**Kick-off: benchtop drying oven**

Laboratories and test rooms dry glassware and wet samples, and cure and age small parts. They need a benchtop forced-air drying oven with a window in its door. Plan for 2,000 a year. It fills the nominal 156 L place in our range.

- **Load:** at least 130 L usable. Two trays of 480 x 380 mm on separate shelves, 15 kg a shelf. Shelf heights in steps of 30 mm or less. A loaded shelf draws out at least 150 mm and stays there unheld, and the oven doesn't tip.
- **Heat:** up to 250 °C, reached empty from cold within an hour. No flammable solvents.
- **Damp air:** an outlet that the user sets by hand from open to shut, with at least 450 mm² free when open.
- **View:** at least 200 x 280 mm with the door shut.
- **Door:** opens at least 150°. Opening and shutting take at most 40 N at the handle. The handle stands 150 N at its end.
- **Space:** 1,200 mm wide, 750 mm deep and 900 mm high under wall cupboards, door shut, counting all that sticks out. With full shelves, at most 150 kg on the bench.
- **Supply:** 230 V, 50 Hz, from an earthed socket for a CEE 7/7 plug, which goes in either way round. At most 12 A.
- **Safety:** IEC 61010-1 and 61010-2-010. No single fault, a stalled fan included, may let it overheat.
- **Surroundings:** indoors, 10 to 35 °C.

We are a laboratory equipment maker with machining, sheet metal, wire, welding, finishing and assembly shops. Outside suppliers do castings, forgings, extrusions, mouldings, rubber, glass, springs, electronics and heating elements.

# The design

### What the limits mean

The brief asks for 250 °C, but a failed controller can take the air up to the safety limiter's setting. I therefore size the hot parts for 310 °C, the top of that limiter's range. Stainless steel then grows by 0.5%, or 3.3 mm across a 660 mm chamber. The cold cabinet must not feel this.

A shelf weighs about 2 kg, so a full one puts 17 kg x 9.81 / 2 = 83 N on each side. The worst moment comes when it is drawn out.

A 480 x 380 mm tray covers about 70% of the chamber's plan, so air rising through the shelves would be choked. The air has to cross them sideways.

### Main choices

| Choice | Taken | Rejected, and why |
|---|---|---|
| Fan and electrics | A 215 mm bay on the left | Behind the same chamber: door and handle 113 + cabinet 520 + duct 53 + motor and bracket 95 = 781 mm, over the 750 mm bench |
| Chamber support | Stands on a rigid slab, free to grow | Welded into the front: 3.3 mm of growth has nowhere to go |
| Shelf support | Four runners hooked into slots | Fixed channels at all 19 levels: 38 pieces, each hiding 18.5 mm of every 25 mm of wall |
| Door catch | Turned by a lever | A push-to-shut catch: the user must press the seal home with about 130 N, against 40 N allowed |

### A hot box inside a cold one

The liner stands on calcium silicate and grows upward. It gains 586 x 0.005 = 2.9 mm in height and has 4 mm above it at the mouth. Sideways it gains 1.7 mm in a 3 mm gap. Its mouth ring lies on glass-fibre tape, and six screws in ceramic bushes hold it through slots that point along the growth.

Insulation is 44 mm thick at the back and up to 89 mm at the right. At 0.06 W/mK, 2 m² x 0.06 x 230 K / 0.044 m = 630 W would be lost if all of it were 44 mm. The window and edges add to that. A 2,300 W heater leaves well over 1 kW for warming up.

### Air across the trays

A 152 mm radial wheel draws air through a grille in the left inner wall. Two duct walls send it down, under the floor plate and over the heater. It rises behind the right wall and leaves by slots at the shelf levels. The heater's 8 mm sheath has about 2,240 mm inside the chamber, so it runs at 2,300 / 562 cm² = 4.1 W/cm².

Fresh air enters low at the back. Damp air leaves through the roof by three 15 mm ports, which a cap covers after a 60° turn. The air makes this aluminium cap too hot for the hand that sets it, so a thin stainless lever carries a phenolic grip 110 mm from the cap's axis, clear of the ports.

### Shelves that slide but don't fall

Each runner is a channel with a ledge below and a flange above. A 4 mm lip stops the shelf's back rod after 174 mm. The shelf's middle is then still 36 mm inside the runner's front end, and 29 mm behind the front feet. If the load is heavy at the front, the upper flange holds the shelf down. Its back rod then rises by up to 4.5 mm, though, and can be pulled past the lip. The runners need a stop that a tilted shelf can't clear and that is released by hand; its shape has to be worked out. The model that follows still lacks it, and this holds up the oven's release.

The part of the shelf beyond the runners carries 69 N at 90 mm. Shared by two 6 mm side rods, that would be 69 x 90 / (2 x 21.2) = 146 MPa, which hard-drawn 304 carries, but not where welding has softened it. The rods are therefore 8 mm thick and see 69 x 90 / (2 x 50.3) = 62 MPa.

### A door that seals, shows and stays cool

The inner pan is stainless and slides on six ceramic posts, so its growth doesn't bend the painted door. Two 5 mm panes, 25.6 mm apart, are clamped to the pan and not to the skin.

The shut pan presses the gasket's 12 mm by 3 mm, or 25%. The gasket's bead is 2,472 mm long and pushes back with 0.1 N/mm, so 247 N in all, of which the latch holds about 130 N. The catch meets its keeper 24.5 mm from the axis, while the lever is 174 mm long, so the hand feels a fraction of it. A low crest in the keeper keeps the catch home.

### Faults

The plug can be reversed, so both poles are fused and switched. The contactor's coil is fed through the fan switch, the motor's thermal protector and the limiter, and any of them stops the heat. A separate cut-out has its bulb in a pocket between the heater's legs, for lost air flow. Its 520 °C setting is an estimate to confirm on the first oven.

### Pieces and processes at 2,000 a year

Large sheet pieces are laser cut and folded, which needs no tool of their own. Moulds and dies are kept for shapes that can't be folded.

| Pieces | Material | Process | What it asks |
|---|---|---|---|
| Base, hood, sides, partition, switch pocket, stiles, door skin and frame, rear cover | DC01, 1.2 mm | Laser, fold (door frame and rear cover stay flat), powder coat; cabinet and stiles welded | One thickness; flanges for spot welds |
| Foot and motor rails, latch post | DC01, 2 mm | Laser, fold, weld, powder coat | One channel section, 40 x 20 |
| Service panel | DC01, 1.2 mm | Turret punch, powder coat | One slot size, 34 x 6 |
| Hinge post; hinge, pivot and latch plates | S355, 6 and 10 mm | Laser, drill, powder coat; bearing seats reamed | Flat outlines |
| Keeper, bench brackets | S235, 3 mm | Laser, fold, zinc plate | One fold |
| Liner, baffles, duct walls, floor, runners, pan, glazing frame, fan wheel, motor bracket, vent flange, vent lever | 304, 1 to 2 mm | Laser, fold (glazing frame, vent flange and vent lever stay flat), passivate; vent flange polished | Inside radius of one thickness |
| Shelves | 304 rod 8, wire 4 | Cut, bend, resistance weld | Wires cross and touch |
| Tubes, pillars, spacers, seats | 304 | Saw; spacers drilled, pillars drilled and tapped | Stock sections |
| Vent body; vent cap | 304; 6061-T6 | Turn, drill; cap tapped | Round shapes |
| Spindle, catch, pivot pins, spring post; bushes | 420; phosphor bronze | Turn; spindle and catch cross-drilled | Stock bar |
| Handle | Zinc | Die cast | Draft, 2.5 mm walls, cored back |
| Fascia, bezel | ABS V0 | Injection mould | 1.5° draft, 2.5 mm walls |
| Feet; keypad | EPDM; silicone | Compression mould | Open undersides |
| Window gaskets | Silicone sponge | Steel-rule die | Flat shape |

Heater, motor, glass, door seal, insulation, ceramic bushes, vent grip, switches, relay, contactor, thermostats and fasteners are bought. Suppliers make the circuit board and the latch's spring to our drawings.

### Order of assembly

1. Weld and coat the cabinet; fit feet, keeper and fascia with its controller.
2. Put in the slab and the top and side wool. Slide the welded liner in from the front, then pack the back.
3. Fit heater, motor and fan wheel, then baffles and floor plate.
4. Fit and wire the electrics; fit vent, gasket, runners and shelves.
5. Build the door round its glazed pan and hang it between the hinge plates.
6. Close the rear cover, screw the bench brackets onto it, and close the service panel.

### Check against the brief

| Target | Verdict |
|---|---|
| 130 L usable | Met: 550 x 559 x 461 mm = 142 L behind the baffles' front edge, 150 L to the door. The nominal 156 L overstates it by 4% |
| Trays 480 x 380 | Met: shelf 545 x 434, 534 mm between the runners' flanges |
| 15 kg a shelf | To be tested hot. Drawn out with the tray pushed to the front, 15 x 9.81 x 180 / 380 = 70 N of load and 8 N of shelf lie beyond the runners. That puts 78 x 90 / (2 x 50.3) = 70 MPa in the 8 mm side rods; 6 mm ones would see 166 MPa. Welding softens the rods locally, and soft 304 yields at about 110 MPa at 310 °C |
| Steps of 30 mm | Met: 25 mm |
| Draws out 150 mm, no tipping | Missed: it draws out 174 mm and the oven doesn't tip, but a front-heavy shelf can be pulled past the stop |
| 250 °C within an hour, room at 10 to 35 °C | To be tested |
| Outlet 450 mm², shuts | Met: 3 x 177 = 530 mm² |
| View 200 x 280 | Met: 250 x 318 |
| Door 150° | Met: 180° |
| 40 N at the handle | To be tested; estimate 27 N to free it |
| 150 N on the handle | To be tested on the casting; pulled outward, the spindle sees 150 x 174 / 165 = 158 MPa |
| 1,200 x 750 x 900 | Met: 1,044 x 658 x 819 mm, with 92 mm behind for the cord to bend |
| 150 kg loaded | To be weighed; estimate 103 + 30 = 133 kg |
| 12 A | Met: 2,350 / 230 = 10.2 A |
| IEC 61010, single faults | To be tested |

Trade-offs, of which the door's warm spots, its label and the brackets' wood screws stay open:
- The latch sits 85 mm above the door's middle and twists it slightly. I estimate 14% squeeze at the lower free corner and 31% at the upper.
- Behind the latch and its spring, where the hand goes, the door's wool would thin to about 13 and 9 mm. A 10 mm microporous board takes its place there and, at about 0.025 W/mK, does the work of 10 x 0.06 / 0.025 = 24 mm of wool. At the ledges that carry the pan the wool still thins to about 20 mm, so expect warm spots there. Face, handle and vent grip must be measured at 250 °C. If the spots exceed the touch limits of IEC 61010-1, the ledges need such a board too.
- With the door square open, roughly 100 N down on its free edge would tip the oven. A label on the door must warn not to lean on it and forbid flammable solvents, for which the oven isn't built; it has yet to be added to the model. Two brackets at the back corners hold the oven to the bench. If someone leans with 250 N, they must hold (250 - 100) x 876 / 478 = 275 N. One alone can take it, with 275 x 13 / 42 = 85 MPa in its foot. Wood screws for them, not in the parts list so far, must come in the box; a stone or metal bench needs bolts.
- At about 103 kg empty, it takes four people to lift.

design.py (build123d, millimetres) builds the pieces and their assembly, and ends with product, the parts list, where each made piece names the folder of its shop programs. Its other words: bodies: what moves as one, the first standing still; joins: how the copies of a body hold; joints: a tree, each at 0 in the pose drawn; after: joints that move first; holds_by: the pair that keeps a setting, or hand, or load; lifts_off: kept on by its weight, or free to be pulled out; stops: copies that meet at the end of a range; springs: their two ends; cables: drawn only; order: each copy with the way it comes from, and how far; show: about six seconds of the product at work; bends: pressed aside as the other moves; carries: the load of its use; yearly: how many are made in a year; spec: the ratings, loads, sizes and flows of such a product; turn: leaves its place by turning. Part 1 of 3:

FILE: design.py
"""Benchtop forced-air drying oven, 156 L, 230 V, 2.3 kW."""
from itertools import pairwise
from math import atan2, cos, degrees, radians, sin, sqrt, tan

from build123d import *


# Stock and screw holes
STEEL, INOX, PLATE, WALL = 1.2, 1, 10, 2.5  # cabinet sheet, chamber sheet, hinge and latch plates, mouldings and castings
BEND, SEAM = 2 * STEEL, STEEL + 0.1  # outside radius of the cabinet's bends; where a wall ends at a welded corner
CLINCH, PILOT, CLEAR = 5.4, 3.2, 4.5  # for M4 clinch nuts, for ST4.2 screws in plastic, and for both screws to pass
FINE_CLINCH, FINE_PILOT, FINE_CLEAR = 4.2, 2.3, 3.2  # the same for M3 and ST2.9
TIGHT, PLAY, LOCK = 0.05, 0.1, 0.5  # press and running fits, both on the shaft; a toothed washer
GROWTH = 0.005  # of stainless steel, from the room to 310 C

# Cabinet, from its lower left front corner
WIDTH, DEPTH, HEIGHT, CORNER, RAIL = 1040, 520, 750, 20, 78
MID_X, MID_Z = 620, HEIGHT / 2  # middle of mouth and door
MOUTH_W, MOUTH_H = 666, HEIGHT - 2 * RAIL
BAY, FLANGE, SEAM_LAP = 215, 25, 20  # width of the electrical bay, of the flanges, and of those at the side seams
FOOT_H, FOOT_SEAT, SLEEVE_D, FOOT_X, FOOT_Y = 32, 20, 11, (125, WIDTH - 125), (45, DEPTH - 45)
CHANNEL_W, CHANNEL_H, CHANNEL_T = 40, 20, 2  # foot rails, motor rails and latch post
COVER_LAP = 16
COVER_SCREWS = [(x, z) for x in (110, 520, 930) for z in (RAIL - 8, HEIGHT - RAIL + 8)] + [
    (x, MID_Z + z) for x in (14, WIDTH - 14) for z in (-220, 0, 220)]
TIE_SCREWS, TIE_T, TIE_W, TIE_FOOT = [(x, MID_Z - 220) for x in (14, WIDTH - 14)], 3, 28, 23  # cover screws that also hold the bench brackets
PANEL_Y, PANEL_W, PANEL_H = 291, 358, MOUTH_H
PANEL_SCREWS = [(i * (PANEL_W / 2 - 14), j * (PANEL_H / 2 - 23)) for i in (-1, 1) for j in (-1, 1)]
SLOT_L, SLOT_W, SLOT_PITCH, COLUMN_PITCH, SLOT_TOP = 34, 6, 52, 30, 69
COLUMNS = [(1, 6), (2, 5), (3, 4), (2, 5), (1, 6), (0, 6), (3, 4), (2, 5), (1, 6), (0, 6), (1, 6)]  # half pitches down, slots
SLOT_COLUMNS = [((i - 5) * COLUMN_PITCH, SLOT_TOP - down * SLOT_PITCH / 2, n) for i, (down, n) in enumerate(COLUMNS)]
POCKET_Y, POCKET_Z, POCKET_W, POCKET_H, POCKET_D = 51, 183, 62, 110, 16
MAINS_AT, FAN_SWITCH_AT = (-6, -17), (-6, 33)
ENTRY_X, ENTRY_Z = (45, 85, 125, 165), 45  # gland and three fuses
THERMOSTAT_X, THERMOSTAT_Z, THERMOSTAT_D = {"Limiter": 60, "Heater cutout": 140}, 720, 40  # in the back of the hood
THERMOSTAT_SCREWS, RESET_AT = [(-14, 0), (14, 0)], (25, 0)  # the usual 28 mm fixing of capillary thermostats

# Fascia and controller
FASCIA_X, FASCIA_W, FASCIA_D, FASCIA_R, FASCIA_BEVEL, DRAFT = 28, 177, 20, 26, 32, 1.5
FASCIA_BOSSES = [(x, y) for x in (52, 152) for y in (-330, 0, 330)]
BEZEL_AT, BEZEL_W, BEZEL_H, BEZEL_D = ((FASCIA_W + FASCIA_BEVEL) / 2, 187), 110, 158, 10
BEZEL_BOSSES = [(x, y) for x in (-42, 42) for y in (-70, 70)]
SCREEN_Y, SCREEN_W, SCREEN_H = 23.5, 70, 53
KEY_Y, KEY_W, KEY_H, KEY_X = -29, 17, 14, [24 * (i - 1.5) for i in range(4)]
BOARD_W, BOARD_H, BOARD_T, BOARD_Y, BOARD_GAP, TACT_H = 98, 116, 1.6, 3, 10, 5
BOARD_TOP = BEZEL_D - WALL - BOARD_GAP
BOARD_HOLES = [(-42, 55), (42, 55), (-42, -48), (0, -48), (42, -48)]
SOCKETS, SOCKET_Y = {"power": (-30, 2), "relay": (0, 3), "probe": (30, 4)}, -12  # x and ways: each plug has its own size
HEADER_Y, HEADER_H = 55.5, 2.5  # the display's pins, above its glass
WAY_AT, WAY_W, WAY_H, WAY_R = (FASCIA_X + BEZEL_AT[0], MID_Z + BEZEL_AT[1] + SOCKET_Y), 98, 60, 8  # for the plugs

# Chamber, from the middle of the mouth
LINER_X, LINER_Z, LINER_D = MOUTH_W / 2 - 3, MOUTH_H / 2 - 4, 475  # clear of the mouth, hot or cold
SEAL_W, SEAL_H, SEAL_R, SEAL_PROUD = 690, 618, 36, 16
BREAK_T, RING_T, RING_EDGES, RING_BUSH = 2.5, 1.5, (1.5, 19), 5.5  # thermal break and ring; its edges from the seal's outside
RING_FACE = BREAK_T + RING_T
RING_SCREWS = [(x, 6.5 - SEAL_H / 2) for x in (-200, 200)] + [
    (s * (SEAL_W / 2 - 6.5), z) for z in (-170, 170) for s in (-1, 1)]  # under the gasket; the top is free to rise
BAFFLE_X, BAFFLE_Y, BAFFLE_LIP, STRIP_FOOT = 275, 14, 20, 11 - LINER_Z
BAFFLE_SCREW_X, BAFFLE_SCREW_Y, BAFFLE_SCREW_Z = BAFFLE_X - 12, (60, LINER_D - 60), (-210, 210)
SEAT_D, SEAT_H, SEAT_Y = 12, 21, (28, LINER_D - 22)  # what the baffles stand on
DUCT_W, DUCT_FOOT, DUCT_LEDGE = LINER_X - BAFFLE_X - 2 * INOX - 0.3, 32 - LINER_Z, 42  # walls of the fan's duct
OUTLETS = [(y, z) for y in (-163, 163) for z in range(-245, 270, 25)] + [  # at every level; the wall's middle is plain
    (y, z) for y in (-80, 0, 80) for z in (-245, -220, -195, 105, 155, 205, 255)]
STRIP_SLOTS = [(-303 + x, 103 * i) for x in (-7, 7) for i in range(-2, 3)]
FLOOR_Z, FLOOR_SCREWS, LIP_SCREWS = 26 - LINER_Z, [(-214, 69), (214, 69)], [(-240, 7), (240, 7)]
SHELF_Y, SHELF_W, SHELF_D, SHELF_ROD, SHELF_R = 248, 545, 434, 8, 12
WIRE_D, WIRE_PITCH, WIRES, BAR_X = 4, 25, 17, 135
HOOK_Y, HOOK_PITCH, HOOK_SLOT, HOOK_NECK, LEDGE = SHELF_D / 2 - 5.5, 25, 8, 6, 15.5
SHELF_STOP_L, SHELF_STOP_H = 70, 4  # a lip on each runner
SHELF_OUT = (SHELF_D - SHELF_STOP_L) / 2 - SHELF_ROD  # the shelf's middle is still over the runners
HOOK_LEVELS = [-215 + HOOK_PITCH * i for i in range(19)]
SHELF_LEVELS = HOOK_LEVELS[4], HOOK_LEVELS[12]
HEATER_D, HEATER_Y, HEATER_Z, HEATER_PITCH, HEATER_L, HEATER_TAIL = 8, SHELF_Y, 13 - LINER_Z, 60, 545, 95
HEATER_LEGS, HEATER_SCREWS = [HEATER_PITCH * (i - 1.5) for i in range(4)], [(-60, 32), (60, 32)]
WELL_Y, WELL_L = -HEATER_PITCH, 250  # the heater's pocket for the cut-out's bulb, between two legs
TUBE_D, TUBE_WALL, TUBE_L = 32, 2, 91
INLET_AT, INLET_L = (-230, -246), DEPTH - LINER_D - 3  # fresh air, low in the back wall
TUBE_HOLE, STEM_HOLE, GROMMET_RIM, GROMMET_T = 38, 14, 2, 2
VENT_AT, VENT_FLANGE, VENT_HUB, VENT_H, VENT_RIM, VENT_WEB = (585, 310), 92, 58, 10, 2, 3
CAP_D, CAP_SKIRT, CAP_TOP, CAP_PLAY = 62, 7.5, 3.1, 0.6
PORT_D, PORT_R, VENT_ROOM, VENT_SCREW_R, VENT_SINK = 15, 16.5, 50, 23, 7.2
PORTS = [(PORT_R * cos(radians(a)), PORT_R * sin(radians(a))) for a in (90, 210, 330)]
VENT_SCREWS = [(VENT_SCREW_R * cos(radians(a)), VENT_SCREW_R * sin(radians(a))) for a in (30, 150, 270)]
LEVER_W, LEVER_T, LEVER_SPAN, LEVER_SCREWS = 12, 1.5, (-118, -10), [(0, -14), (0, -25)]  # on the cap, between two ports
GRIP_AT, GRIP_H, GRIP_THREAD = (0, -110), 22, 10

# Fan and electrics on the partition: places are (y, z) in the cabinet
FAN_AT, FAN_D, FAN_EYE, FAN_T, FAN_REACH, BLADES, BLADE_H = (SHELF_Y, MID_Z), 150, 104, 1.5, 82, 7, 40
BRACKET_T, BRACKET_H, BRACKET_W, MOTOR_LEG, MOTOR_D, MOTOR_L = 1.5, 15, 100, 10, 90, 70
BRACKET_SCREWS = [(x, y) for x in (-35, 35) for y in (-62, 62)]
SHAFT_D, MOTOR_RAIL_Y, MOTOR_RAIL_Z = 12, (26, DEPTH - 5), (MID_Z - 95, MID_Z + 95)
MOTOR_SCREWS = [(x, y) for x in (-26, 26) for y in (-26, 26)]
UNITS = {"Relay": ((390, 375), 90), "Supply": ((390, 570), 90), "Contactor": ((390, 205), 90), "Terminal block": ((250, 205), 70),
         "Limiter bulb": ((260, 530), 40), "Probe": ((200, 530), 40)}  # place, screw spacing
STEMS = "Limiter bulb", "Probe"
EARTH_AT, BOND_AT, STEM_D, STEM_L = (460, 125), (410, 125), 6, 120
CLAMP_AT, CLAMP_SPAN, CLAMP_D = [(150, 570), (150, 140)], 28, 14  # for the signal wires and the mains wires

# Door, from the middle of its outer face
DOOR_W, DOOR_H, DOOR_T, DOOR_Y, DOOR_AJAR, DOOR_SWING = 810, 714, 50, -63, 22, 180
STILE_W, STILE_BEVEL, RETURN, JOINT = 145, (33, 10), 20, 25
SKIN_X, DOOR_BACK = DOOR_W / 2 - STILE_W, DOOR_T - INOX
JOINT_SCREWS = [(17, z) for z in (-290, 0, 290)]
STILE_SCREWS = [(DOOR_W / 2 - 11, z) for z in (-300, 0, 300)]
SKIN_SCREWS = [(x, s * (DOOR_H / 2 - 11)) for x in (-220, 0, 220) for s in (-1, 1)]
FRAME_SCREWS = SKIN_SCREWS + [(s * x, z) for x, z in STILE_SCREWS for s in (-1, 1)]
PAN_W, PAN_H, PAN_D, PAN_GAP, ROPE = 684, 612, 18, 4, 9  # hardly larger than the seal, so that all of it is hot
PAN_POST_L, PAN_SPIGOT, PAN_LEDGE = 20, 6, 24  # steatite posts, on a ledge of each stile
PAN_SEAT = DOOR_BACK - PAN_POST_L
PAN_SCREWS = [(s * (SKIN_X - 13), z) for z in (-280, 0, 280) for s in (-1, 1)]
WINDOW_W, WINDOW_H, WINDOW_R = 250, 318, 10
GLASS, SPACER_W, SPACER_D, GASKET_T, SQUEEZED, PANE_ROOM, PILLAR_D = 5, 12, 20, 4, 2.8, 1.5, 8
PANE_W, PANE_H = WINDOW_W + 2 * SPACER_W, WINDOW_H + 2 * SPACER_W
GLAZING_T, GLAZING_FRAME_T, BREATHER = SPACER_D + 2 * GLASS + 4 * SQUEEZED, 1.5, 3
GLAZING_RIM = PANE_ROOM + PILLAR_D + 4
PILLAR_L, PILLAR_THREAD, PILLAR_PITCH = GLAZING_T + GLAZING_FRAME_T, 11, 128  # even round the glazing
PILLARS = [(i * PILLAR_PITCH / 2, s * ((PANE_H + PILLAR_D) / 2 + PANE_ROOM)) for i in (-1, 1) for s in (-1, 1)] + [
    (s * ((PANE_W + PILLAR_D) / 2 + PANE_ROOM), i * PILLAR_PITCH) for i in (-1, 0, 1) for s in (-1, 1)]
PIVOT, HINGE_Z, HINGE_NOSE, HINGE_BARS = (385, 22), (11.5, 739.5), 13, (23, 13)
HINGE_AT, HINGE_SCREWS = (MID_X + PIVOT[0], DOOR_Y + PIVOT[1]), (-57, -25)
HINGE_HOLES = [(HINGE_AT[0] + x, z) for z in HINGE_Z for x in HINGE_SCREWS]
HINGE_POST_T, STRAP_AT = 6, (975, 135)  # behind the hinges; the screw of the door's earth strap
STOP_AT, STOP_HEAD = (-24, 0), 13  # door stop, from the pivot
AXLE, BUSH_D, BUSH_L, COLLAR_D, COLLAR = 12, 16, 11.5, 22, 1.5

# Latch, from the handle's axis on the door's face, z outward
LATCH_AT, LATCH_TURN, LATCH_OVER = (-340, 85), 60, 0.1  # the door turns so much further in as the catch passes the keeper's crest
HANDLE_W, HANDLE_D, HANDLE_TOP, HANDLE_BLOCK, HANDLE_L, HANDLE_R, CHEEK = 35, 48, 24, 44, 174, 18, 1
HANDLE_Z, HANDLE_BORE, CROSS_PIN, CROSS_PIN_Z = COLLAR + 0.2, 26, 5, 14
HEAD_D, HEAD_Z, SPINDLE_END = 22, (-30, -BUSH_L - 0.4), 26
CATCH_D, CATCH_Z, CATCH_ENDS, SPRING_X, SPRING_Z, POST_Y = 10, -21, (-34, 42), 26, -31, -56  # the spring lies behind the catch
POST_D, POST_L, GROOVE_W, GROOVE_DEEP, SPRING_D, SPRING_WIRE = 6, 33, 2, 1, 8, 0.9
ANCHOR_D, ANCHOR_L, ANCHOR_NECK = 5, 16, 13  # a DIN 1469 pin in the catch, parallel to the spindle, on which the spring's hook swivels
SPRING_HOOKS = [(d - PLAY) / 2 - GROOVE_DEEP for d in (ANCHOR_D, POST_D)]  # the radii that its hooks lie round
SPRING_L = sum(SPRING_HOOKS) - POST_Y
STOP_PIN_D, STOP_PIN_X = 8, 36
STOP_PINS = [tuple(Vector(STOP_PIN_X, s * (CATCH_D + STOP_PIN_D) / 2).rotate(Axis.Z, a))[:2] for s, a in ((-1, 0), (1, LATCH_TURN))]
KEEPER_X, KEEPER_Z, KEEPER_T, KEEPER_SPAN, KEEPER_SCREW = 254, MID_Z + LATCH_AT[1], 3, (-13, 30), (-10, 8.5)
KEEPER_L = 58  # ends inside the shut door
LATCH_POST_X = KEEPER_X - 8
SHIELD, SHIELD_Y = (-1, 50, -74, 74), (DOOR_BACK - 10, DOOR_BACK)  # the board behind the latch, shut in by the pan: its edges from the handle's axis, its depth in the door

SKETCH_ON = {"X": Plane.YZ, "Y": Plane.XZ, "Z": Plane.XY}


def prism(axis, shape, start, end, places=((0, 0),), mode=Mode.ADD):
    """Extrudes a shape, once at each place, from start to end along an axis."""
    plane = SKETCH_ON[axis]
    with BuildSketch(plane.offset(-end if axis == "Y" else start)) as s:
        with Locations(*places):
            add(shape)
    extrude(s.sketch, end - start, dir=plane.z_dir, mode=mode)


def cut(axis, shape, start, end, places=((0, 0),)):
    prism(axis, shape, start, end, places, Mode.SUBTRACT)


def disc(d):
    with BuildSketch() as s:
        Circle(d / 2)
    return s.sketch


def rect(w, h, r=0):
    with BuildSketch() as s:
        RectangleRounded(w, h, r) if r else Rectangle(w, h)
    return s.sketch


def slot(length, width, angle=0):
    with BuildSketch() as s:
        SlotOverall(length, width, rotation=angle)
    return s.sketch


def growth_slots(width, places, still=(0, 0)):
    """Slots in which a hot sheet slides past cold pins, away from the point that stays still."""
    with BuildSketch() as s:
        for place in places:
            grown = (Vector(place) - Vector(still)) * GROWTH
            with Locations(Vector(place) - grown / 2):
                SlotCenterToCenter(grown.length, width, rotation=degrees(atan2(grown.Y, grown.X)))
    return s.sketch


def hexagon(flats):
    with BuildSketch() as s:
        RegularPolygon(flats / 2, 6, major_radius=False)
    return s.sketch


def outline(*corners):
    """A polygon, anticlockwise; a third number rounds that corner."""
    with BuildSketch() as s:
        Polygon(*[c[:2] for c in corners], align=None)
        for u, v, radius in [c for c in corners if len(c) == 3]:
            fillet(s.vertices().sort_by_distance((u, v))[0], radius)
    return s.sketch


def span(u0, u1, v0, v1):
    return outline((u0, v0), (u1, v0), (u1, v1), (u0, v1))


def fold(axis, path, start, end, t=STEEL, r=None):
    """Adds folded sheet: the path is one face of its section, the metal lies to its left, r is the inside radius."""
    near = [Vector(p) for p in path]
    left = [(b - a).normalized().rotate(Axis.Z, 90) for a, b in pairwise(near)]
    sides = [], []
    for p, n, m in zip(near, left[:1] + left, left + left[-1:]):
        far, turn, inner = p + (n + m) * (t / (1 + n.dot(m))), n.cross(m).Z, r or t
        radii = [(), ()] if abs(turn) < 1e-6 else [(inner + t,), (inner,)][::1 if turn > 0 else -1]
        sides[0].append((p.X, p.Y, *radii[0]))
        sides[1].insert(0, (far.X, far.Y, *radii[1]))
    prism(axis, outline(*sides[0], *sides[1]), start, end)


def turned(*corners):
    """Adds a body of revolution about z, from its (radius, z) corners."""
    revolve(Plane.XZ * outline(*corners), Axis.Z)


def drilled(d, depth, places, top, down=-1):
    """Takes out blind holes along z, with the drill's point."""
    with BuildPart() as drill:
        turned((0, 0), (d / 2, 0), (d / 2, depth), (0, depth + d / 2 * tan(radians(31))))
    with Locations(*[Pos(x, y, top) * Rot(90 - 90 * down, 0, 0) for x, y in places]):
        add(drill.part, mode=Mode.SUBTRACT)


def shifted(points, by, mirror=1):
    return [(by[0] + mirror * u, by[1] + v) for u, v in points]


UNIT_SCREWS = [(y, z + s * spacing / 2) for (y, z), spacing in [*UNITS.values(), *[(at, CLAMP_SPAN) for at in CLAMP_AT]] for s in (-1, 1)]


# ---------------------------------------------------------------- cabinet
def trough():
    """Base or hood: rolled ends with a flange for the side, folded front and back."""
    with BuildPart() as p:
        fold("Y", [(0, RAIL / 2), (0, 0), (WIDTH, 0), (WIDTH, RAIL / 2)], SEAM, DEPTH - SEAM, r=CORNER - STEEL)
        fold("Y", [(SEAM_LAP, RAIL), (0, RAIL), (0, RAIL / 2)], SEAM, DEPTH - SEAM)
        fold("Y", [(WIDTH, RAIL / 2), (WIDTH, RAIL), (WIDTH - SEAM_LAP, RAIL)], SEAM, DEPTH - SEAM)
        cut("Z", rect(WIDTH - 2 * CORNER - 1, 2 * BEND), 0, STEEL, [(WIDTH / 2, 0), (WIDTH / 2, DEPTH)])  # bend reliefs
        fold("X", [(0, RAIL), (0, 0), (DEPTH, 0), (DEPTH, RAIL)], CORNER + 2, WIDTH - CORNER - 2)
        face = outline((0, 0, CORNER), (WIDTH, 0, CORNER), (WIDTH, RAIL), (0, RAIL)) & span(0, WIDTH, BEND, RAIL)
        for y in (0, DEPTH - STEEL):
            prism("Y", face, y, y + STEEL)
    return p.part


def shell_holes():
    """The holes that base, hood and sides share."""
    cut("Y", disc(FINE_CLINCH), 0, STEEL, shifted(RING_SCREWS, (MID_X, MID_Z)))
    for x, z in shifted(FASCIA_BOSSES, (FASCIA_X, MID_Z)):  # the fascia is placed by its middle and grows toward its ends
        cut("Y", disc(5) if z == MID_Z else slot(9, 5.2, 90), 0, STEEL, [(x, z)])
    cut("Y", disc(5.5), 0, STEEL, HINGE_HOLES)
    cut("Y", disc(CLINCH), DEPTH - STEEL, DEPTH, COVER_SCREWS)


def keeper_holes():
    low, high = KEEPER_SPAN
    cut("Y", span(-KEEPER_T - 0.3, KEEPER_T + 0.3, low - 0.3, high + 0.3), 0, STEEL + CHANNEL_T, [(KEEPER_X, KEEPER_Z)])
    cut("Y", disc(5.5), 0, STEEL + CHANNEL_T, shifted([KEEPER_SCREW], (KEEPER_X, KEEPER_Z)))


def make_base():
    with BuildPart() as p:
        add(trough())
        shell_holes()
        cut("Z", disc(9), 0, STEEL, [(x, y) for x in FOOT_X for y in FOOT_Y])
        cut("Y", disc(16.5), DEPTH - STEEL, DEPTH, [(x, ENTRY_Z) for x in ENTRY_X])
        cut("Y", span(-1.5, 1.5, -9.7, 0), DEPTH - STEEL, DEPTH, [(x, ENTRY_Z) for x in ENTRY_X[1:]])  # keyways for the fuse holders
    return p.part

def make_hood():
    with BuildPart() as p:
        add(Pos(WIDTH, 0, HEIGHT) * Rot(0, 180, 0) * trough())
        shell_holes()
        cut("Z", disc(TUBE_D + 3), HEIGHT - STEEL, HEIGHT, [VENT_AT])
        cut("Z", disc(FINE_CLINCH), HEIGHT - STEEL, HEIGHT, shifted(VENT_SCREWS, VENT_AT))
        for x in THERMOSTAT_X.values():
            cut("Y", disc(CLEAR), DEPTH - STEEL, DEPTH, shifted(THERMOSTAT_SCREWS, (x, THERMOSTAT_Z)))
            cut("Y", disc(7), DEPTH - STEEL, DEPTH, shifted([RESET_AT], (x, THERMOSTAT_Z)))
        cut("Y", disc(7), DEPTH - STEEL, DEPTH, [(THERMOSTAT_X["Limiter"], THERMOSTAT_Z)])
    return p.part


def side(front):
    """A side wall with its part of the front; its flanges are spot welded to those of base and hood."""
    with BuildPart() as p:
        top = HEIGHT - RAIL
        fold("Z", [(FLANGE, DEPTH), (0, DEPTH), (0, 0), (front, 0)], RAIL + BEND, top - BEND)
        fold("Y", [(SEAM_LAP, top), (0, top), (0, RAIL), (SEAM_LAP, RAIL)], BEND, DEPTH - BEND)
        for y, width in ((0, front), (DEPTH - STEEL, FLANGE)):
            prism("Y", span(BEND, width, RAIL, top), y, y + STEEL)
    return p.part


def make_left_side():
    with BuildPart() as p:
        add(side(MID_X - MOUTH_W / 2))
        shell_holes()
        cut("X", rect(PANEL_W - 44, PANEL_H - 64, 8), 0, STEEL, [(PANEL_Y, MID_Z)])  # service opening
        cut("X", disc(CLINCH), 0, STEEL, shifted(PANEL_SCREWS, (PANEL_Y, MID_Z)))
        cut("X", rect(POCKET_W, POCKET_H, 1), 0, STEEL, [(POCKET_Y, POCKET_Z)])
        cut("Y", rect(WAY_W, WAY_H, WAY_R), 0, STEEL, [WAY_AT])
        keeper_holes()
    return p.part


def make_right_side():
    with BuildPart() as p:
        add(side(WIDTH - MID_X - MOUTH_W / 2).mirror(Plane.YZ.offset(WIDTH / 2)))
        shell_holes()
        cut("Y", disc(CLEAR), 0, STEEL, [STRAP_AT])
    return p.part

def wall_holes(start, end, tube, tail, stem, by=(0, 0)):
    """Ways for the shaft's tube, the heater's tails and pocket, and the two stems, through partition, wool and liner."""
    cut("X", disc(tube), start, end, shifted([FAN_AT], by))
    cut("X", disc(tail), start, end, shifted([(HEATER_Y + y, MID_Z + HEATER_Z) for y in (*HEATER_LEGS[::3], WELL_Y)], by))
    cut("X", disc(stem), start, end, shifted([UNITS[name][0] for name in STEMS], by))


def make_partition():
    with BuildPart() as p:
        back, top, rear = BAY + STEEL, HEIGHT - STEEL, DEPTH - STEEL
        fold("Y", [(back - FLANGE, STEEL), (back, STEEL), (back, top), (back - FLANGE, top)], STEEL + BEND, rear - BEND)
        fold("Z", [(back - FLANGE, STEEL), (back, STEEL), (back, rear), (back - FLANGE, rear)], STEEL + BEND, top - BEND)
        wall_holes(BAY, back, TUBE_D + 0.6, HEATER_D + 4, STEM_D + 0.6)  # the tails move as the liner grows
        cut("X", disc(CLINCH), BAY, back, shifted(BRACKET_SCREWS, FAN_AT) + UNIT_SCREWS)
    return p.part


CHANNEL = [(-CHANNEL_W / 2, CHANNEL_H), (-CHANNEL_W / 2, 0), (CHANNEL_W / 2, 0), (CHANNEL_W / 2, CHANNEL_H)]


def make_foot_rail():
    with BuildPart() as p:
        fold("Y", CHANNEL, 5, DEPTH - 5, CHANNEL_T)
        cut("Z", disc(10.6), 0, CHANNEL_T, [(0, y) for y in FOOT_Y])  # for the pilot of a DIN 929 M8 weld nut
    return p.part


def make_motor_rail():  # two of them stiffen the partition where the motor hangs
    with BuildPart() as p:
        fold("Y", CHANNEL, *MOTOR_RAIL_Y, CHANNEL_T)
    return p.part


def make_latch_post():  # spreads the keeper's pull along the front face and laps its two seams
    with BuildPart() as p:
        fold("Z", shifted(CHANNEL, (LATCH_POST_X, STEEL)), RAIL / 2, HEIGHT - RAIL / 2, CHANNEL_T)
        keeper_holes()
    return p.part


def make_hinge_post():  # ties the two hinges together behind the front face
    with BuildPart() as p:
        left, right, end, back = HINGE_HOLES[0][0] - 11, WIDTH - SEAM_LAP - 2, 24, STEEL + HINGE_POST_T
        prism("Y", span(HINGE_AT[0] - 40, HINGE_AT[0], end, HEIGHT - end), STEEL, back)
        prism("Y", outline((left, 3), (right, 3, 4), (right, 3 + end), (left, 3 + end)), STEEL, back)
        mirror(about=Plane.XY.offset(MID_Z))
        cut("Y", disc(5), STEEL, back, HINGE_HOLES)
        cut("Y", disc(4), STEEL, back, [STRAP_AT])
    return p.part


def make_switch_pocket():
    with BuildPart() as p:
        x, y, rim = POCKET_W / 2 + STEEL, POCKET_H / 2 + STEEL, POCKET_D - STEEL
        fold("Y", [(-x, rim), (-x, -STEEL), (x, -STEEL), (x, rim)], BEND - y, y - BEND)
        fold("X", [(-y, rim), (-y, -STEEL), (y, -STEEL), (y, rim)], BEND - x, x - BEND)
        cut("Z", rect(22.3, 30.3), -STEEL, 0, [MAINS_AT])  # standard 22 x 30 rocker cut-out
        cut("Z", rect(13, 19.3), -STEEL, 0, [FAN_SWITCH_AT])  # standard 13 x 19 rocker cut-out
    return p.part


def make_rear_cover():
    with BuildPart() as p:
        prism("Y", rect(WIDTH - 8, MOUTH_H + 2 * COVER_LAP, 5), 0, STEEL, [(WIDTH / 2, MID_Z)])
        cut("Y", disc(CLEAR), 0, STEEL, COVER_SCREWS)
        cut("Y", disc(TUBE_D - 2 * TUBE_WALL), 0, STEEL, shifted([INLET_AT], (MID_X, MID_Z)))
    return p.part


def make_bench_bracket():  # its foot hangs 1 clear of the bench, so that the rubber feet bear the oven
    with BuildPart() as p:
        low = 1 - FOOT_H - TIE_SCREWS[0][1]
        fold("X", [(0, 10), (0, low), (TIE_FOOT, low)], -TIE_W / 2, TIE_W / 2, TIE_T)
        cut("Y", disc(CLEAR), 0, TIE_T)
        cut("Z", disc(5.5), low, low + TIE_T, [(0, 14.5)])
    return p.part


def make_service_panel():
    with BuildPart() as p:
        prism("Z", rect(PANEL_W, PANEL_H), 0, STEEL)
        cut("Z", slot(SLOT_L, SLOT_W, 90), 0, STEEL, [(x, top - i * SLOT_PITCH) for x, top, n in SLOT_COLUMNS for i in range(n)])
        cut("Z", disc(CLEAR), 0, STEEL, PANEL_SCREWS)
    return p.part


def foot_form():
    with BuildPart() as p:
        turned((0, 0), (19, 0, 4), (23, FOOT_H), (0, FOOT_H))
    return p.part


def make_foot():
    with BuildPart() as p:
        add(foot_form())
        cut("Z", disc(20), 0, FOOT_SEAT)
        cut("Z", disc(SLEEVE_D - 0.4), FOOT_SEAT, FOOT_H)  # grips the sleeve that the screw clamps
    return p.part


# ---------------------------------------------------------------- fascia and controller
def fascia_form(inset=0):
    with BuildPart() as p:
        y, r, lip = DOOR_H / 2 - inset, FASCIA_R - inset, 4
        with BuildSketch():
            add(outline((inset, -y, r), (FASCIA_W - inset, -y, 3.5 - inset), (FASCIA_W - inset, y, 3.5 - inset), (inset, y, r)))
        extrude(amount=FASCIA_D - inset, taper=DRAFT)
        cut("Y", outline((0, lip), (FASCIA_BEVEL, FASCIA_D), (0, FASCIA_D)), -y, y, [(inset / 4, -inset)])
        fillet(p.edges().filter_by(lambda e: e.bounding_box().min.Z > 1), 0.7 if inset else 1.2)
    return p.part


def bosses(d, hole, places, start, end):
    """Cored screw bosses that hang from a moulded wall."""
    lean, standing = (end - start) * tan(radians(0.6)), (Align.CENTER, Align.CENTER, Align.MIN)
    with BuildPart() as boss:
        turned((0, 0), (d / 2, 0), (d / 2 + lean, end - start, 0.7), (d / 2 + 1, end - start), (d / 2 + 1, end - start + 1), (0, end - start + 1))
    with Locations(*[(x, y, start) for x, y in places]):
        add(boss.part)
        Cone((hole + lean) / 2, (hole - lean) / 2, end - start + 0.7, align=standing, mode=Mode.SUBTRACT)


def make_fascia():
    with BuildPart() as p:
        add(fascia_form())
        add(fascia_form(WALL), mode=Mode.SUBTRACT)
        bosses(8.5, PILOT, FASCIA_BOSSES, 0, FASCIA_D - WALL)
        cut("Z", rect(BOARD_W + 2, BOARD_H + 3, 2), 0, FASCIA_D, shifted([(0, BOARD_Y)], BEZEL_AT))
        cut("Z", disc(FINE_CLEAR), 0, FASCIA_D, shifted(BEZEL_BOSSES, BEZEL_AT))
    return p.part


def bezel_form(inset=0):
    with BuildPart() as p:
        with BuildSketch():
            RectangleRounded(BEZEL_W - 2 * inset, BEZEL_H - 2 * inset, 4 - inset)
        extrude(amount=BEZEL_D - inset, taper=DRAFT)
        fillet(p.edges().group_by(Axis.Z)[-1], 0.6 if inset else 1.5)
    return p.part


def make_bezel():
    with BuildPart() as p:
        add(bezel_form())
        add(bezel_form(WALL), mode=Mode.SUBTRACT)
        bosses(6, FINE_PILOT, BEZEL_BOSSES, 0, BEZEL_D - WALL)
        bosses(6, FINE_PILOT, BOARD_HOLES, BOARD_TOP, BEZEL_D - WALL)
        cut("Z", rect(SCREEN_W, SCREEN_H, 0.8), 0, BEZEL_D, [(0, SCREEN_Y)])
        cut("Z", rect(KEY_W + 0.6, KEY_H + 0.6, 2.3), 0, BEZEL_D, [(x, KEY_Y) for x in KEY_X])
    return p.part


def keypad_form():
    with BuildPart() as p:
        prism("Z", rect(BOARD_W - 1, KEY_H + 9, 3), 0, BOARD_GAP)
        prism("Z", rect(KEY_W, KEY_H, 2), BOARD_GAP, BOARD_GAP + WALL + 1.5, [(x, 0) for x in KEY_X])
        fillet(p.edges().group_by(Axis.Z)[-1], 0.8)
    return p.part


def make_keypad():
    """Four keys, each on a web that flexes, with a nub over its switch."""
    with BuildPart() as p:
        add(keypad_form())
        cut("Z", rect(KEY_W + 4.5, KEY_H + 5, 2), 0, BOARD_GAP - 0.8, [(x, 0) for x in KEY_X])
        prism("Z", disc(4), TACT_H + 0.5, BOARD_GAP, [(x, 0) for x in KEY_X])
    return p.part


def make_board():
    with BuildPart() as p:
        prism("Z", rect(BOARD_W, BOARD_H), 0, BOARD_T, [(0, BOARD_Y)])
        cut("Z", disc(FINE_CLEAR), 0, BOARD_T, BOARD_HOLES)
    return p.part


# ---------------------------------------------------------------- chamber
def make_liner_wrap():
    with BuildPart() as p:
        fold("Y", [(-LINER_X, LINER_Z), (-LINER_X, -LINER_Z), (LINER_X, -LINER_Z), (LINER_X, LINER_Z)], -BREAK_T, LINER_D + INOX, INOX)
        wall_holes(-LINER_X, INOX - LINER_X, TUBE_HOLE, HEATER_D + 1, STEM_HOLE, (0, -MID_Z))
        cut("X", disc(CLINCH), -LINER_X, INOX - LINER_X, shifted(HEATER_SCREWS, (HEATER_Y, HEATER_Z)))
        cut("Z", disc(7.1), -LINER_Z, INOX - LINER_Z, FLOOR_SCREWS)  # for M4 clinch standoffs
        cut("Z", disc(CLINCH), -LINER_Z, INOX - LINER_Z, LIP_SCREWS)
    return p.part


def make_liner_back():
    """Back and roof in one."""
    with BuildPart() as p:
        x, back = LINER_X - INOX, LINER_D + INOX
        fold("X", [(back, INOX - LINER_Z), (back, LINER_Z), (-BREAK_T, LINER_Z)], -x, x, INOX)
        fillet(p.edges().filter_by(Axis.Y).group_by(Axis.Z)[0], INOX)
        cut("Z", disc(TUBE_HOLE), LINER_Z - INOX, LINER_Z, shifted([VENT_AT], (-MID_X, 0)))
        cut("Z", disc(CLINCH), LINER_Z - INOX, LINER_Z, [(s * BAFFLE_SCREW_X, y) for s in (-1, 1) for y in BAFFLE_SCREW_Y])
        cut("Y", disc(TUBE_D), LINER_D, back, [INLET_AT])
        cut("Y", disc(CLINCH), LINER_D, back, [(s * BAFFLE_SCREW_X, z) for s in (-1, 1) for z in BAFFLE_SCREW_Z])
    return p.part


def mouth_loop(inset):
    return rect(SEAL_W - 2 * inset, SEAL_H - 2 * inset, SEAL_R - inset)


def make_mouth_ring():  # under the gasket
    with BuildPart() as p:
        prism("Y", mouth_loop(RING_EDGES[0]) - mouth_loop(RING_EDGES[1]), -RING_FACE, -BREAK_T)
        cut("Y", growth_slots(RING_BUSH + 0.7, RING_SCREWS, (0, -LINER_Z)), -RING_FACE, -BREAK_T)  # the liner grows up from its slab
    return p.part


def baffle():
    """The left inner wall with its front strip and its hook slots."""
    with BuildPart() as p:
        x, top, lip = -BAFFLE_X, LINER_Z - 2 * INOX, BAFFLE_LIP - BAFFLE_X
        fold("Z", [(2 - LINER_X, BAFFLE_Y), (x, BAFFLE_Y), (x, LINER_D - INOX), (lip, LINER_D - INOX)], INOX + SEAT_H - LINER_Z, top - INOX, INOX)
        fold("Y", [(x, 0), (x, top), (lip, top)], BAFFLE_Y + 2 * INOX, LINER_D - 2 * INOX, INOX)
        prism("Y", span(2 - LINER_X, x - 2 * INOX, STRIP_FOOT, 0), BAFFLE_Y, BAFFLE_Y + INOX)
        cut("X", rect(4, HOOK_SLOT), x - INOX, x, [(SHELF_Y + s * HOOK_Y, z + HOOK_SLOT / 2) for s in (-1, 1) for z in HOOK_LEVELS])
        cut("Z", disc(CLEAR), top, top + INOX, [(-BAFFLE_SCREW_X, y) for y in BAFFLE_SCREW_Y])
        cut("Y", disc(CLEAR), LINER_D - INOX, LINER_D, [(-BAFFLE_SCREW_X, z) for z in BAFFLE_SCREW_Z])
    return p.part


def make_fan_baffle():
    with BuildPart() as p:
        add(baffle())
        cut("Y", rect(7, 40, 2.5), BAFFLE_Y, BAFFLE_Y + INOX, STRIP_SLOTS)
        for z in range(-48, 49, 8):  # suction grille, too fine for a finger
            cut("X", slot(round(sqrt(FAN_EYE**2 - 4 * z**2)), 6), -BAFFLE_X - INOX, -BAFFLE_X, [(FAN_AT[0], z)])
    return p.part


def make_outlet_baffle():
    with BuildPart() as p:
        add(baffle().mirror(Plane.YZ))
        cut("X", slot(66, 6), BAFFLE_X, BAFFLE_X + INOX, shifted(OUTLETS, (SHELF_Y, 0)))
    return p.part


def make_duct_wall():  # two of them part the fan's duct from the slots of strip and hooks
    with BuildPart() as p:
        fold("X", [(0, DUCT_FOOT), (DUCT_LEDGE, DUCT_FOOT), (DUCT_LEDGE, LINER_Z - 1.5 * INOX)], -DUCT_W / 2, DUCT_W / 2, INOX)
    return p.part


def make_floor_plate():
    with BuildPart() as p:
        x, back, foot, lip = BAFFLE_X - 0.5, LINER_D - 3, INOX - LINER_Z, BAFFLE_X - 15
        fold("X", [(back, foot), (back, FLOOR_Z), (BAFFLE_Y, FLOOR_Z), (BAFFLE_Y, foot + 4)], -x, x, INOX)
        fold("X", [(BAFFLE_Y, foot + 4), (BAFFLE_Y, foot + INOX), (2, foot + INOX)], -lip, lip, INOX)
        wing = span(lip + 1.5, LINER_X - 8, foot, STRIP_FOOT - 0.5)  # shuts the duct under the strip
        prism("Y", wing + wing.mirror(Plane.YZ), BAFFLE_Y, BAFFLE_Y + INOX)
        cut("Z", disc(CLEAR), foot, FLOOR_Z, FLOOR_SCREWS + LIP_SCREWS)
    return p.part


def make_runner():
    """A channel that keeps the drawn-out shelf from tipping; z = 0 is where its two hooks bear in their slots.
    Their toes point up behind the wall, so it can't be lifted off: it is rolled in and out with the shelf away."""
    with BuildPart() as p:
        y, low, toe = HOOK_Y + INOX, -LEDGE - INOX, -INOX - 0.3
        fold("Y", [(0, -3), (0, low), (14, low)], 0, y - 2 * INOX, INOX)
        fold("Y", [(14, low), (20, low), (20, SHELF_STOP_H - LEDGE)], 0, SHELF_STOP_L / 2, INOX)  # the shelf's back rod is lifted over it
        fold("Y", [(8, 2), (0, 2), (0, -4)], 0, y - 20, INOX)
        prism("X", span(y - 18, y - 2 * INOX, -4, HOOK_NECK), 0, INOX)
        fold("Z", [(INOX, y - 10), (INOX, y), (toe, y)], 0, HOOK_NECK, INOX)
        prism("Y", outline((toe, 0), (toe, HOOK_SLOT + 3), (toe - 4, HOOK_SLOT + 3), (toe - 4, 2.5)), HOOK_Y, y)
        mirror(about=Plane.XZ)
    return p.part


def make_shelf_frame():
    with BuildPart() as p:  # one rod, butt welded to itself at the back and drawn with a gap there
        x, y = (SHELF_W - SHELF_ROD) / 2, (SHELF_D - SHELF_ROD) / 2
        with BuildLine():
            FilletPolyline((0.1, y), (x, y), (x, -y), (-x, -y), (-x, y), (-0.1, y), radius=SHELF_R)
        with BuildSketch(Plane.YZ.offset(0.1)):
            with Locations((y, 0)):
                Circle(SHELF_ROD / 2)
        sweep()
    return p.part


def rod(d, length):
    with BuildPart() as p:
        prism("Y", disc(d), -length / 2, length / 2)
    return p.part


def make_shelf_bar():
    return rod(SHELF_ROD, SHELF_D - 2 * SHELF_ROD)


def make_shelf_wire():
    return rod(WIRE_D, SHELF_W - 2)


def make_heater_rest():
    return rod(HEATER_D, 4 * HEATER_PITCH)


def make_baffle_seat():
    return rod(SEAT_D, SEAT_H)


def air_tube(length):
    with BuildPart() as p:
        prism("Z", disc(TUBE_D) - disc(TUBE_D - 2 * TUBE_WALL), -length, 0)
    return p.part


def make_air_tube():
    return air_tube(TUBE_L)


def make_inlet_tube():
    return air_tube(INLET_L)


def make_vent_flange():
    with BuildPart() as p:
        prism("Z", disc(VENT_FLANGE) - disc(TUBE_D), 0, VENT_RIM)
        cut("Z", disc(FINE_CLEAR), 0, VENT_RIM, VENT_SCREWS)
    return p.part

def make_vent_body():
    """An upturned cup, in which the tube opens to the whole of the three ports."""
    with BuildPart() as p:
        turned((0, VENT_RIM), (VENT_HUB / 2, VENT_RIM), (VENT_HUB / 2, VENT_H - 0.5), (VENT_HUB / 2 - 0.5, VENT_H), (0, VENT_H))
        cut("Z", disc(VENT_ROOM), VENT_RIM, VENT_H - VENT_WEB)
        cut("Z", disc(PORT_D), VENT_RIM, VENT_H, PORTS)
        cut("Z", disc(6), VENT_RIM, VENT_H)
        with Locations(*[(x, y, VENT_H) for x, y in VENT_SCREWS]):
            CounterSinkHole(FINE_CLEAR / 2, VENT_SINK / 2, counter_sink_angle=90)
    return p.part


VENT_CAP = [(CAP_D / 2, -CAP_SKIRT), (CAP_D / 2, CAP_TOP - 1), (CAP_D / 2 - 1, CAP_TOP)]


def make_vent_cap():
    with BuildPart() as p:
        turned((0, -CAP_SKIRT), *VENT_CAP, (0, CAP_TOP))
        cut("Z", disc(VENT_HUB + CAP_PLAY), -CAP_SKIRT, 0)
        cut("Z", disc(PORT_D), 0, CAP_TOP, PORTS)
        cut("Z", disc(8.2), 0, CAP_TOP)
        cut("Z", disc(3), 0, CAP_TOP, LEVER_SCREWS)  # tapped M3
    return p.part


def make_vent_lever():  # long and thin, so that little heat reaches its grip
    with BuildPart() as p:
        x, (far, near) = LEVER_W / 2, LEVER_SPAN
        prism("Z", outline((-x, far, 5), (x, far, 5), (x, near), (-x, near)), 0, LEVER_T)
        cut("Z", disc(FINE_CLEAR), 0, LEVER_T, LEVER_SCREWS)
        cut("Z", disc(CLEAR), 0, LEVER_T, [GRIP_AT])
    return p.part


def make_motor_bracket():
    with BuildPart() as p:
        y, top = BRACKET_W / 2, BRACKET_H - BRACKET_T
        fold("X", [(-y - 22, 0), (-y, 0), (-y, top), (y, top), (y, 0), (y + 22, 0)], -y, y, BRACKET_T)
        cut("Z", disc(SHAFT_D + 1), top, BRACKET_H)  # shuts the tube round the shaft, so that vapour stays out of the bay
        cut("Z", disc(CLEAR), 0, BRACKET_H, BRACKET_SCREWS + MOTOR_SCREWS)
    return p.part


def make_impeller():
    """A radial wheel: a star with a blade folded up along each arm."""
    root, tip, arm = FAN_EYE / 2, FAN_D / 2 - 1, 10
    with BuildPart() as blade:
        fold("X", [(-arm, 0), (2 * FAN_T, 0), (2 * FAN_T, BLADE_H)], root, tip, FAN_T)
        prism("Z", span(0, root, -arm, 0), 0, FAN_T)
    with BuildPart() as p:
        prism("Z", disc(2 * root - 8), 0, FAN_T)
        with PolarLocations(0, BLADES):
            add(blade.part)
        cut("Z", disc(8.2) & span(-5, 3.2, -5, 5), 0, FAN_T)  # on the shaft's flat
    return p.part


def make_impeller_ring():  # ties the blades' free edges together
    with BuildPart() as p:
        prism("Z", disc(FAN_D + 2) - disc(FAN_EYE - 4), 0, FAN_T)
    return p.part

# ---------------------------------------------------------------- door
def make_door_skin():
    with BuildPart() as p:
        z, x = DOOR_H / 2, SKIN_X
        fold("Z", [(-x, JOINT), (-x, 0), (x, 0), (x, JOINT)], BEND - z, z - BEND)
        fold("X", [(RETURN, z), (0, z), (0, -z), (RETURN, -z)], BEND - x, x - BEND)
        fold("X", [(DOOR_BACK, z - RETURN), (DOOR_BACK, z), (BEND, z)], -x, x)
        fold("X", [(BEND, -z), (DOOR_BACK, -z), (DOOR_BACK, RETURN - z)], -x, x)
        cut("Y", rect(WINDOW_W, WINDOW_H, WINDOW_R), 0, STEEL)
        cut("X", disc(CLEAR), -x, x, JOINT_SCREWS)
        cut("Y", disc(CLINCH), DOOR_BACK - STEEL, DOOR_BACK, SKIN_SCREWS)
    return p.part


def stile():
    """A bevelled channel with closed ends, which carries the pivots or the latch."""
    with BuildPart() as p:
        z, x, (across, back) = DOOR_H / 2, DOOR_W / 2, STILE_BEVEL
        section = [(SKIN_X, JOINT), (SKIN_X, 0), (x - across, 0), (x, back), (x, DOOR_BACK), (x - RETURN, DOOR_BACK)]
        fold("Z", section, BEND - z, z - BEND)
        fold("Z", [(x - 0.95 * across, 0.05 * back), *section[3:]], SEAM - z, z - SEAM)
        fold("X", [(RETURN, z), (0, z), (0, -z), (RETURN, -z)], SKIN_X + BEND, x - across - 1)
        fold("Z", [(SKIN_X - PAN_LEDGE, PAN_SEAT - STEEL), (SKIN_X, PAN_SEAT - STEEL), (SKIN_X, JOINT)], 10 - PAN_H / 2, PAN_H / 2 - 10)
        end = outline(*section[1:-1], (SKIN_X, DOOR_BACK)) & span(0, x, BEND, DOOR_T)
        for start in (-z, z - STEEL):
            prism("Z", end, start, start + STEEL)
        cut("X", disc(CLINCH), SKIN_X, SKIN_X + STEEL, JOINT_SCREWS)
        cut("Y", disc(CLINCH), DOOR_BACK - STEEL, DOOR_BACK, STILE_SCREWS)
        cut("Y", disc(CLINCH), PAN_SEAT - STEEL, PAN_SEAT, PAN_SCREWS)
    return p.part


def make_hinge_stile():
    with BuildPart() as p:
        add(stile())
        for start in (-DOOR_H / 2, DOOR_H / 2 - STEEL):
            cut("Z", disc(BUSH_D + 0.5), start, start + STEEL, [PIVOT])
        cut("Z", disc(8.5), -DOOR_H / 2, STEEL - DOOR_H / 2, shifted([STOP_AT], PIVOT))
    return p.part


def make_latch_stile():
    with BuildPart() as p:
        add(stile().mirror(Plane.YZ))
        cut("Y", disc(BUSH_D + 0.5), 0, STEEL, [LATCH_AT])
    return p.part


def make_pivot_plate():
    with BuildPart() as p:
        side, back = DOOR_W / 2 - STEEL - PIVOT[0], DOOR_BACK - STEEL - PIVOT[1]
        prism("Z", outline((-45, -19), (-13, -19), (side, -9), (side, back, 2), (-45, back)), 0, PLATE)
        cut("Z", disc(BUSH_D), 0, PLATE)
        cut("Z", disc(8), 0, PLATE, [STOP_AT])
    return p.part


def make_latch_plate():
    with BuildPart() as p:
        prism("Z", span(-14, 46, -66, 48), -PLATE, 0)  # the keeper passes 9 from its edge
        cut("Z", disc(BUSH_D), -PLATE, 0)
        cut("Z", disc(STOP_PIN_D), -PLATE, 0, STOP_PINS)
        cut("Z", disc(POST_D), -PLATE, 0, [(SPRING_X, POST_Y)])
    return p.part


def make_door_frame():  # the cool border of the door's back, which the pan doesn't touch
    with BuildPart() as p:
        back = DOOR_BACK + STEEL
        prism("Y", rect(DOOR_W - 4, DOOR_H - 2, 3) - rect(PAN_W + 2 * PAN_GAP, PAN_H + 2 * PAN_GAP, 3), DOOR_BACK, back)
        cut("Y", rect(17, 51, 3), DOOR_BACK, back, [(KEEPER_X - MID_X + KEEPER_T / 2, LATCH_AT[1] + sum(KEEPER_SPAN) / 2)])
        cut("Y", disc(CLEAR + 1), DOOR_BACK, back, FRAME_SCREWS)
    return p.part


def make_inner_pan():
    """A tray whose walls keep the sealing face flat; it carries the glazing and slides on its posts as it grows."""
    with BuildPart() as p:
        x, z, rim, corner = PAN_W / 2, PAN_H / 2, DOOR_T - PAN_D, 2 * INOX
        fold("Z", [(x, rim), (x, DOOR_T), (-x, DOOR_T), (-x, rim)], corner - z, z - corner, INOX)
        fold("X", [(rim, -z), (DOOR_T, -z), (DOOR_T, z), (rim, z)], corner - x, x - corner, INOX)
        cut("Y", rect(WINDOW_W, WINDOW_H, WINDOW_R), DOOR_BACK, DOOR_T)
        cut("Y", growth_slots(PAN_SPIGOT + 0.7, PAN_SCREWS), DOOR_BACK, DOOR_T)
        cut("Y", disc(CLEAR + 1), DOOR_BACK, DOOR_T, PILLARS)
    return p.part


GLAZING_OUT = PANE_W + 2 * GLAZING_RIM, PANE_H + 2 * GLAZING_RIM, 3


def make_glazing_frame():  # holds the outer pane, 5 clear of the door's skin
    with BuildPart() as p:
        prism("Z", rect(*GLAZING_OUT) - rect(WINDOW_W, WINDOW_H, WINDOW_R), 0, GLAZING_FRAME_T)
        cut("Z", disc(PILLAR_D), 0, GLAZING_FRAME_T, PILLARS)
    return p.part


def make_window_pillar():  # ten of them locate the glazing and draw its frame toward the inner pan
    with BuildPart() as p:
        prism("Z", disc(PILLAR_D), 0, PILLAR_L)
        drilled(3.3, PILLAR_THREAD + 3, [(0, 0)], 0, down=1)
        cut("Z", disc(4), 0, PILLAR_THREAD)
    return p.part


def spacer(length):  # a mitred tube between the panes
    with BuildPart() as p:
        prism("X", rect(SPACER_D, SPACER_W) - rect(SPACER_D - 2 * INOX, SPACER_W - 2 * INOX), -length / 2, length / 2)
        for s in (-1, 1):
            cut("Y", Rot(0, 0, 45) * rect(SPACER_W * sqrt(2), SPACER_W * sqrt(2)), -SPACER_D, SPACER_D, [(s * length / 2, SPACER_W / 2)])
        cut("Z", disc(BREATHER), -SPACER_W, SPACER_W)  # the cell breathes into the door's wool
    return p.part


def make_short_spacer():
    return spacer(PANE_W)


def make_long_spacer():
    return spacer(PANE_H)


GASKET_OUT, GASKET_IN = (PANE_W, PANE_H, 3), (WINDOW_W + 2, WINDOW_H + 2, WINDOW_R)


def make_window_gasket():  # drawn at its free thickness, 0.6 into what lies on either side
    with BuildPart() as p:
        prism("Z", rect(*GASKET_OUT) - rect(*GASKET_IN), -GASKET_T / 2, GASKET_T / 2)
    return p.part


def hinge_plate(bar, *right_side):
    with BuildPart() as p:
        wall, n = -HINGE_AT[1], HINGE_NOSE
        prism("Z", outline((-75, wall), (-75, wall - bar, 3), (-n, wall - bar, 5), (-n, -n, n - 1), *right_side, (right_side[-1][0], wall)),
              -PLATE / 2, PLATE / 2)
        cut("Z", disc(AXLE), -PLATE / 2, PLATE / 2)
        cut("Y", disc(5.5), wall - bar, wall, [(x, 0) for x in HINGE_SCREWS])
    return p.part


def make_upper_hinge_plate():
    return hinge_plate(HINGE_BARS[1], (19, -HINGE_NOSE, 2))


def make_lower_hinge_plate():  # its shoulder meets the stop screw's head after half a turn
    n, shoulder = HINGE_NOSE, STOP_HEAD / 2
    return hinge_plate(HINGE_BARS[0], (n, -n, n - 1), (n, shoulder, 3), (6 - STOP_AT[0], shoulder, 1))


def chamfered(d, start, end, c=0.5):
    return [(d / 2 - c, start), (d / 2, start + c), (d / 2, end - c), (d / 2 - c, end)]


def seated(d, start, seat, end, *grooves):
    """A pin that is tight as far as its seat goes and slim beyond, where a groove may take a spring's hook."""
    slim = (d - PLAY) / 2
    notches = [(slim - GROOVE_DEEP * deep, z + s * GROOVE_W / 2) for z in grooves for deep, s in ((0, -1), (1, -1), (1, 1), (0, 1))]
    return [*chamfered(d + TIGHT, start, end)[:2], ((d + TIGHT) / 2, seat - 1), (slim, seat), *notches, *chamfered(d - PLAY, start, end)[2:]]


# Outsides of the small turned pieces, as (radius, z); the three pins are knurled in their seats
PIVOT_PIN = seated(AXLE, -PLATE / 2, PLATE / 2, PLATE / 2 + 12)
BUSH = [(COLLAR_D / 2, -COLLAR), (COLLAR_D / 2, 0), ((BUSH_D + TIGHT) / 2, 0), *chamfered(BUSH_D + TIGHT, 0, BUSH_L)[2:]]
SPINDLE = [(HEAD_D / 2, HEAD_Z[0]), *chamfered(HEAD_D, *HEAD_Z)[2:], ((AXLE - PLAY) / 2, HEAD_Z[1]), *chamfered(AXLE - PLAY, 0, SPINDLE_END)[2:]]
CATCH = seated(CATCH_D, CATCH_ENDS[0], HEAD_D / 2, CATCH_ENDS[1])
SPRING_POST = seated(POST_D, 0, PLATE, POST_L, -SPRING_Z - STEEL)


def solid_of(profile):
    with BuildPart() as p:
        turned((0, profile[0][1]), *profile, (0, profile[-1][1]))
    return p.part


def make_pivot_pin():
    return solid_of(PIVOT_PIN)


def make_catch():
    with BuildPart() as p:
        add(solid_of(CATCH))
        cut("Y", disc(ANCHOR_D), -CATCH_D, CATCH_D, [(0, SPRING_X)])  # set parallel to the spindle as the catch is pressed in
    return p.part


def make_spring_post():
    return solid_of(SPRING_POST)


def make_bush():
    with BuildPart() as p:
        add(solid_of(BUSH))
        cut("Z", disc(AXLE), -COLLAR, BUSH_L)
    return p.part


def make_spindle():
    with BuildPart() as p:
        add(solid_of(SPINDLE))
        cut("X", disc(CATCH_D), -HEAD_D, HEAD_D, [(0, CATCH_Z)])
        cut("X", disc(CROSS_PIN), -AXLE, AXLE, [(0, HANDLE_Z + CROSS_PIN_Z)])
    return p.part


def make_latch_spring():
    with BuildPart() as p:
        prism("Z", disc(SPRING_D) - disc(SPRING_D - 2 * SPRING_WIRE), 0, SPRING_L)
    return p.part
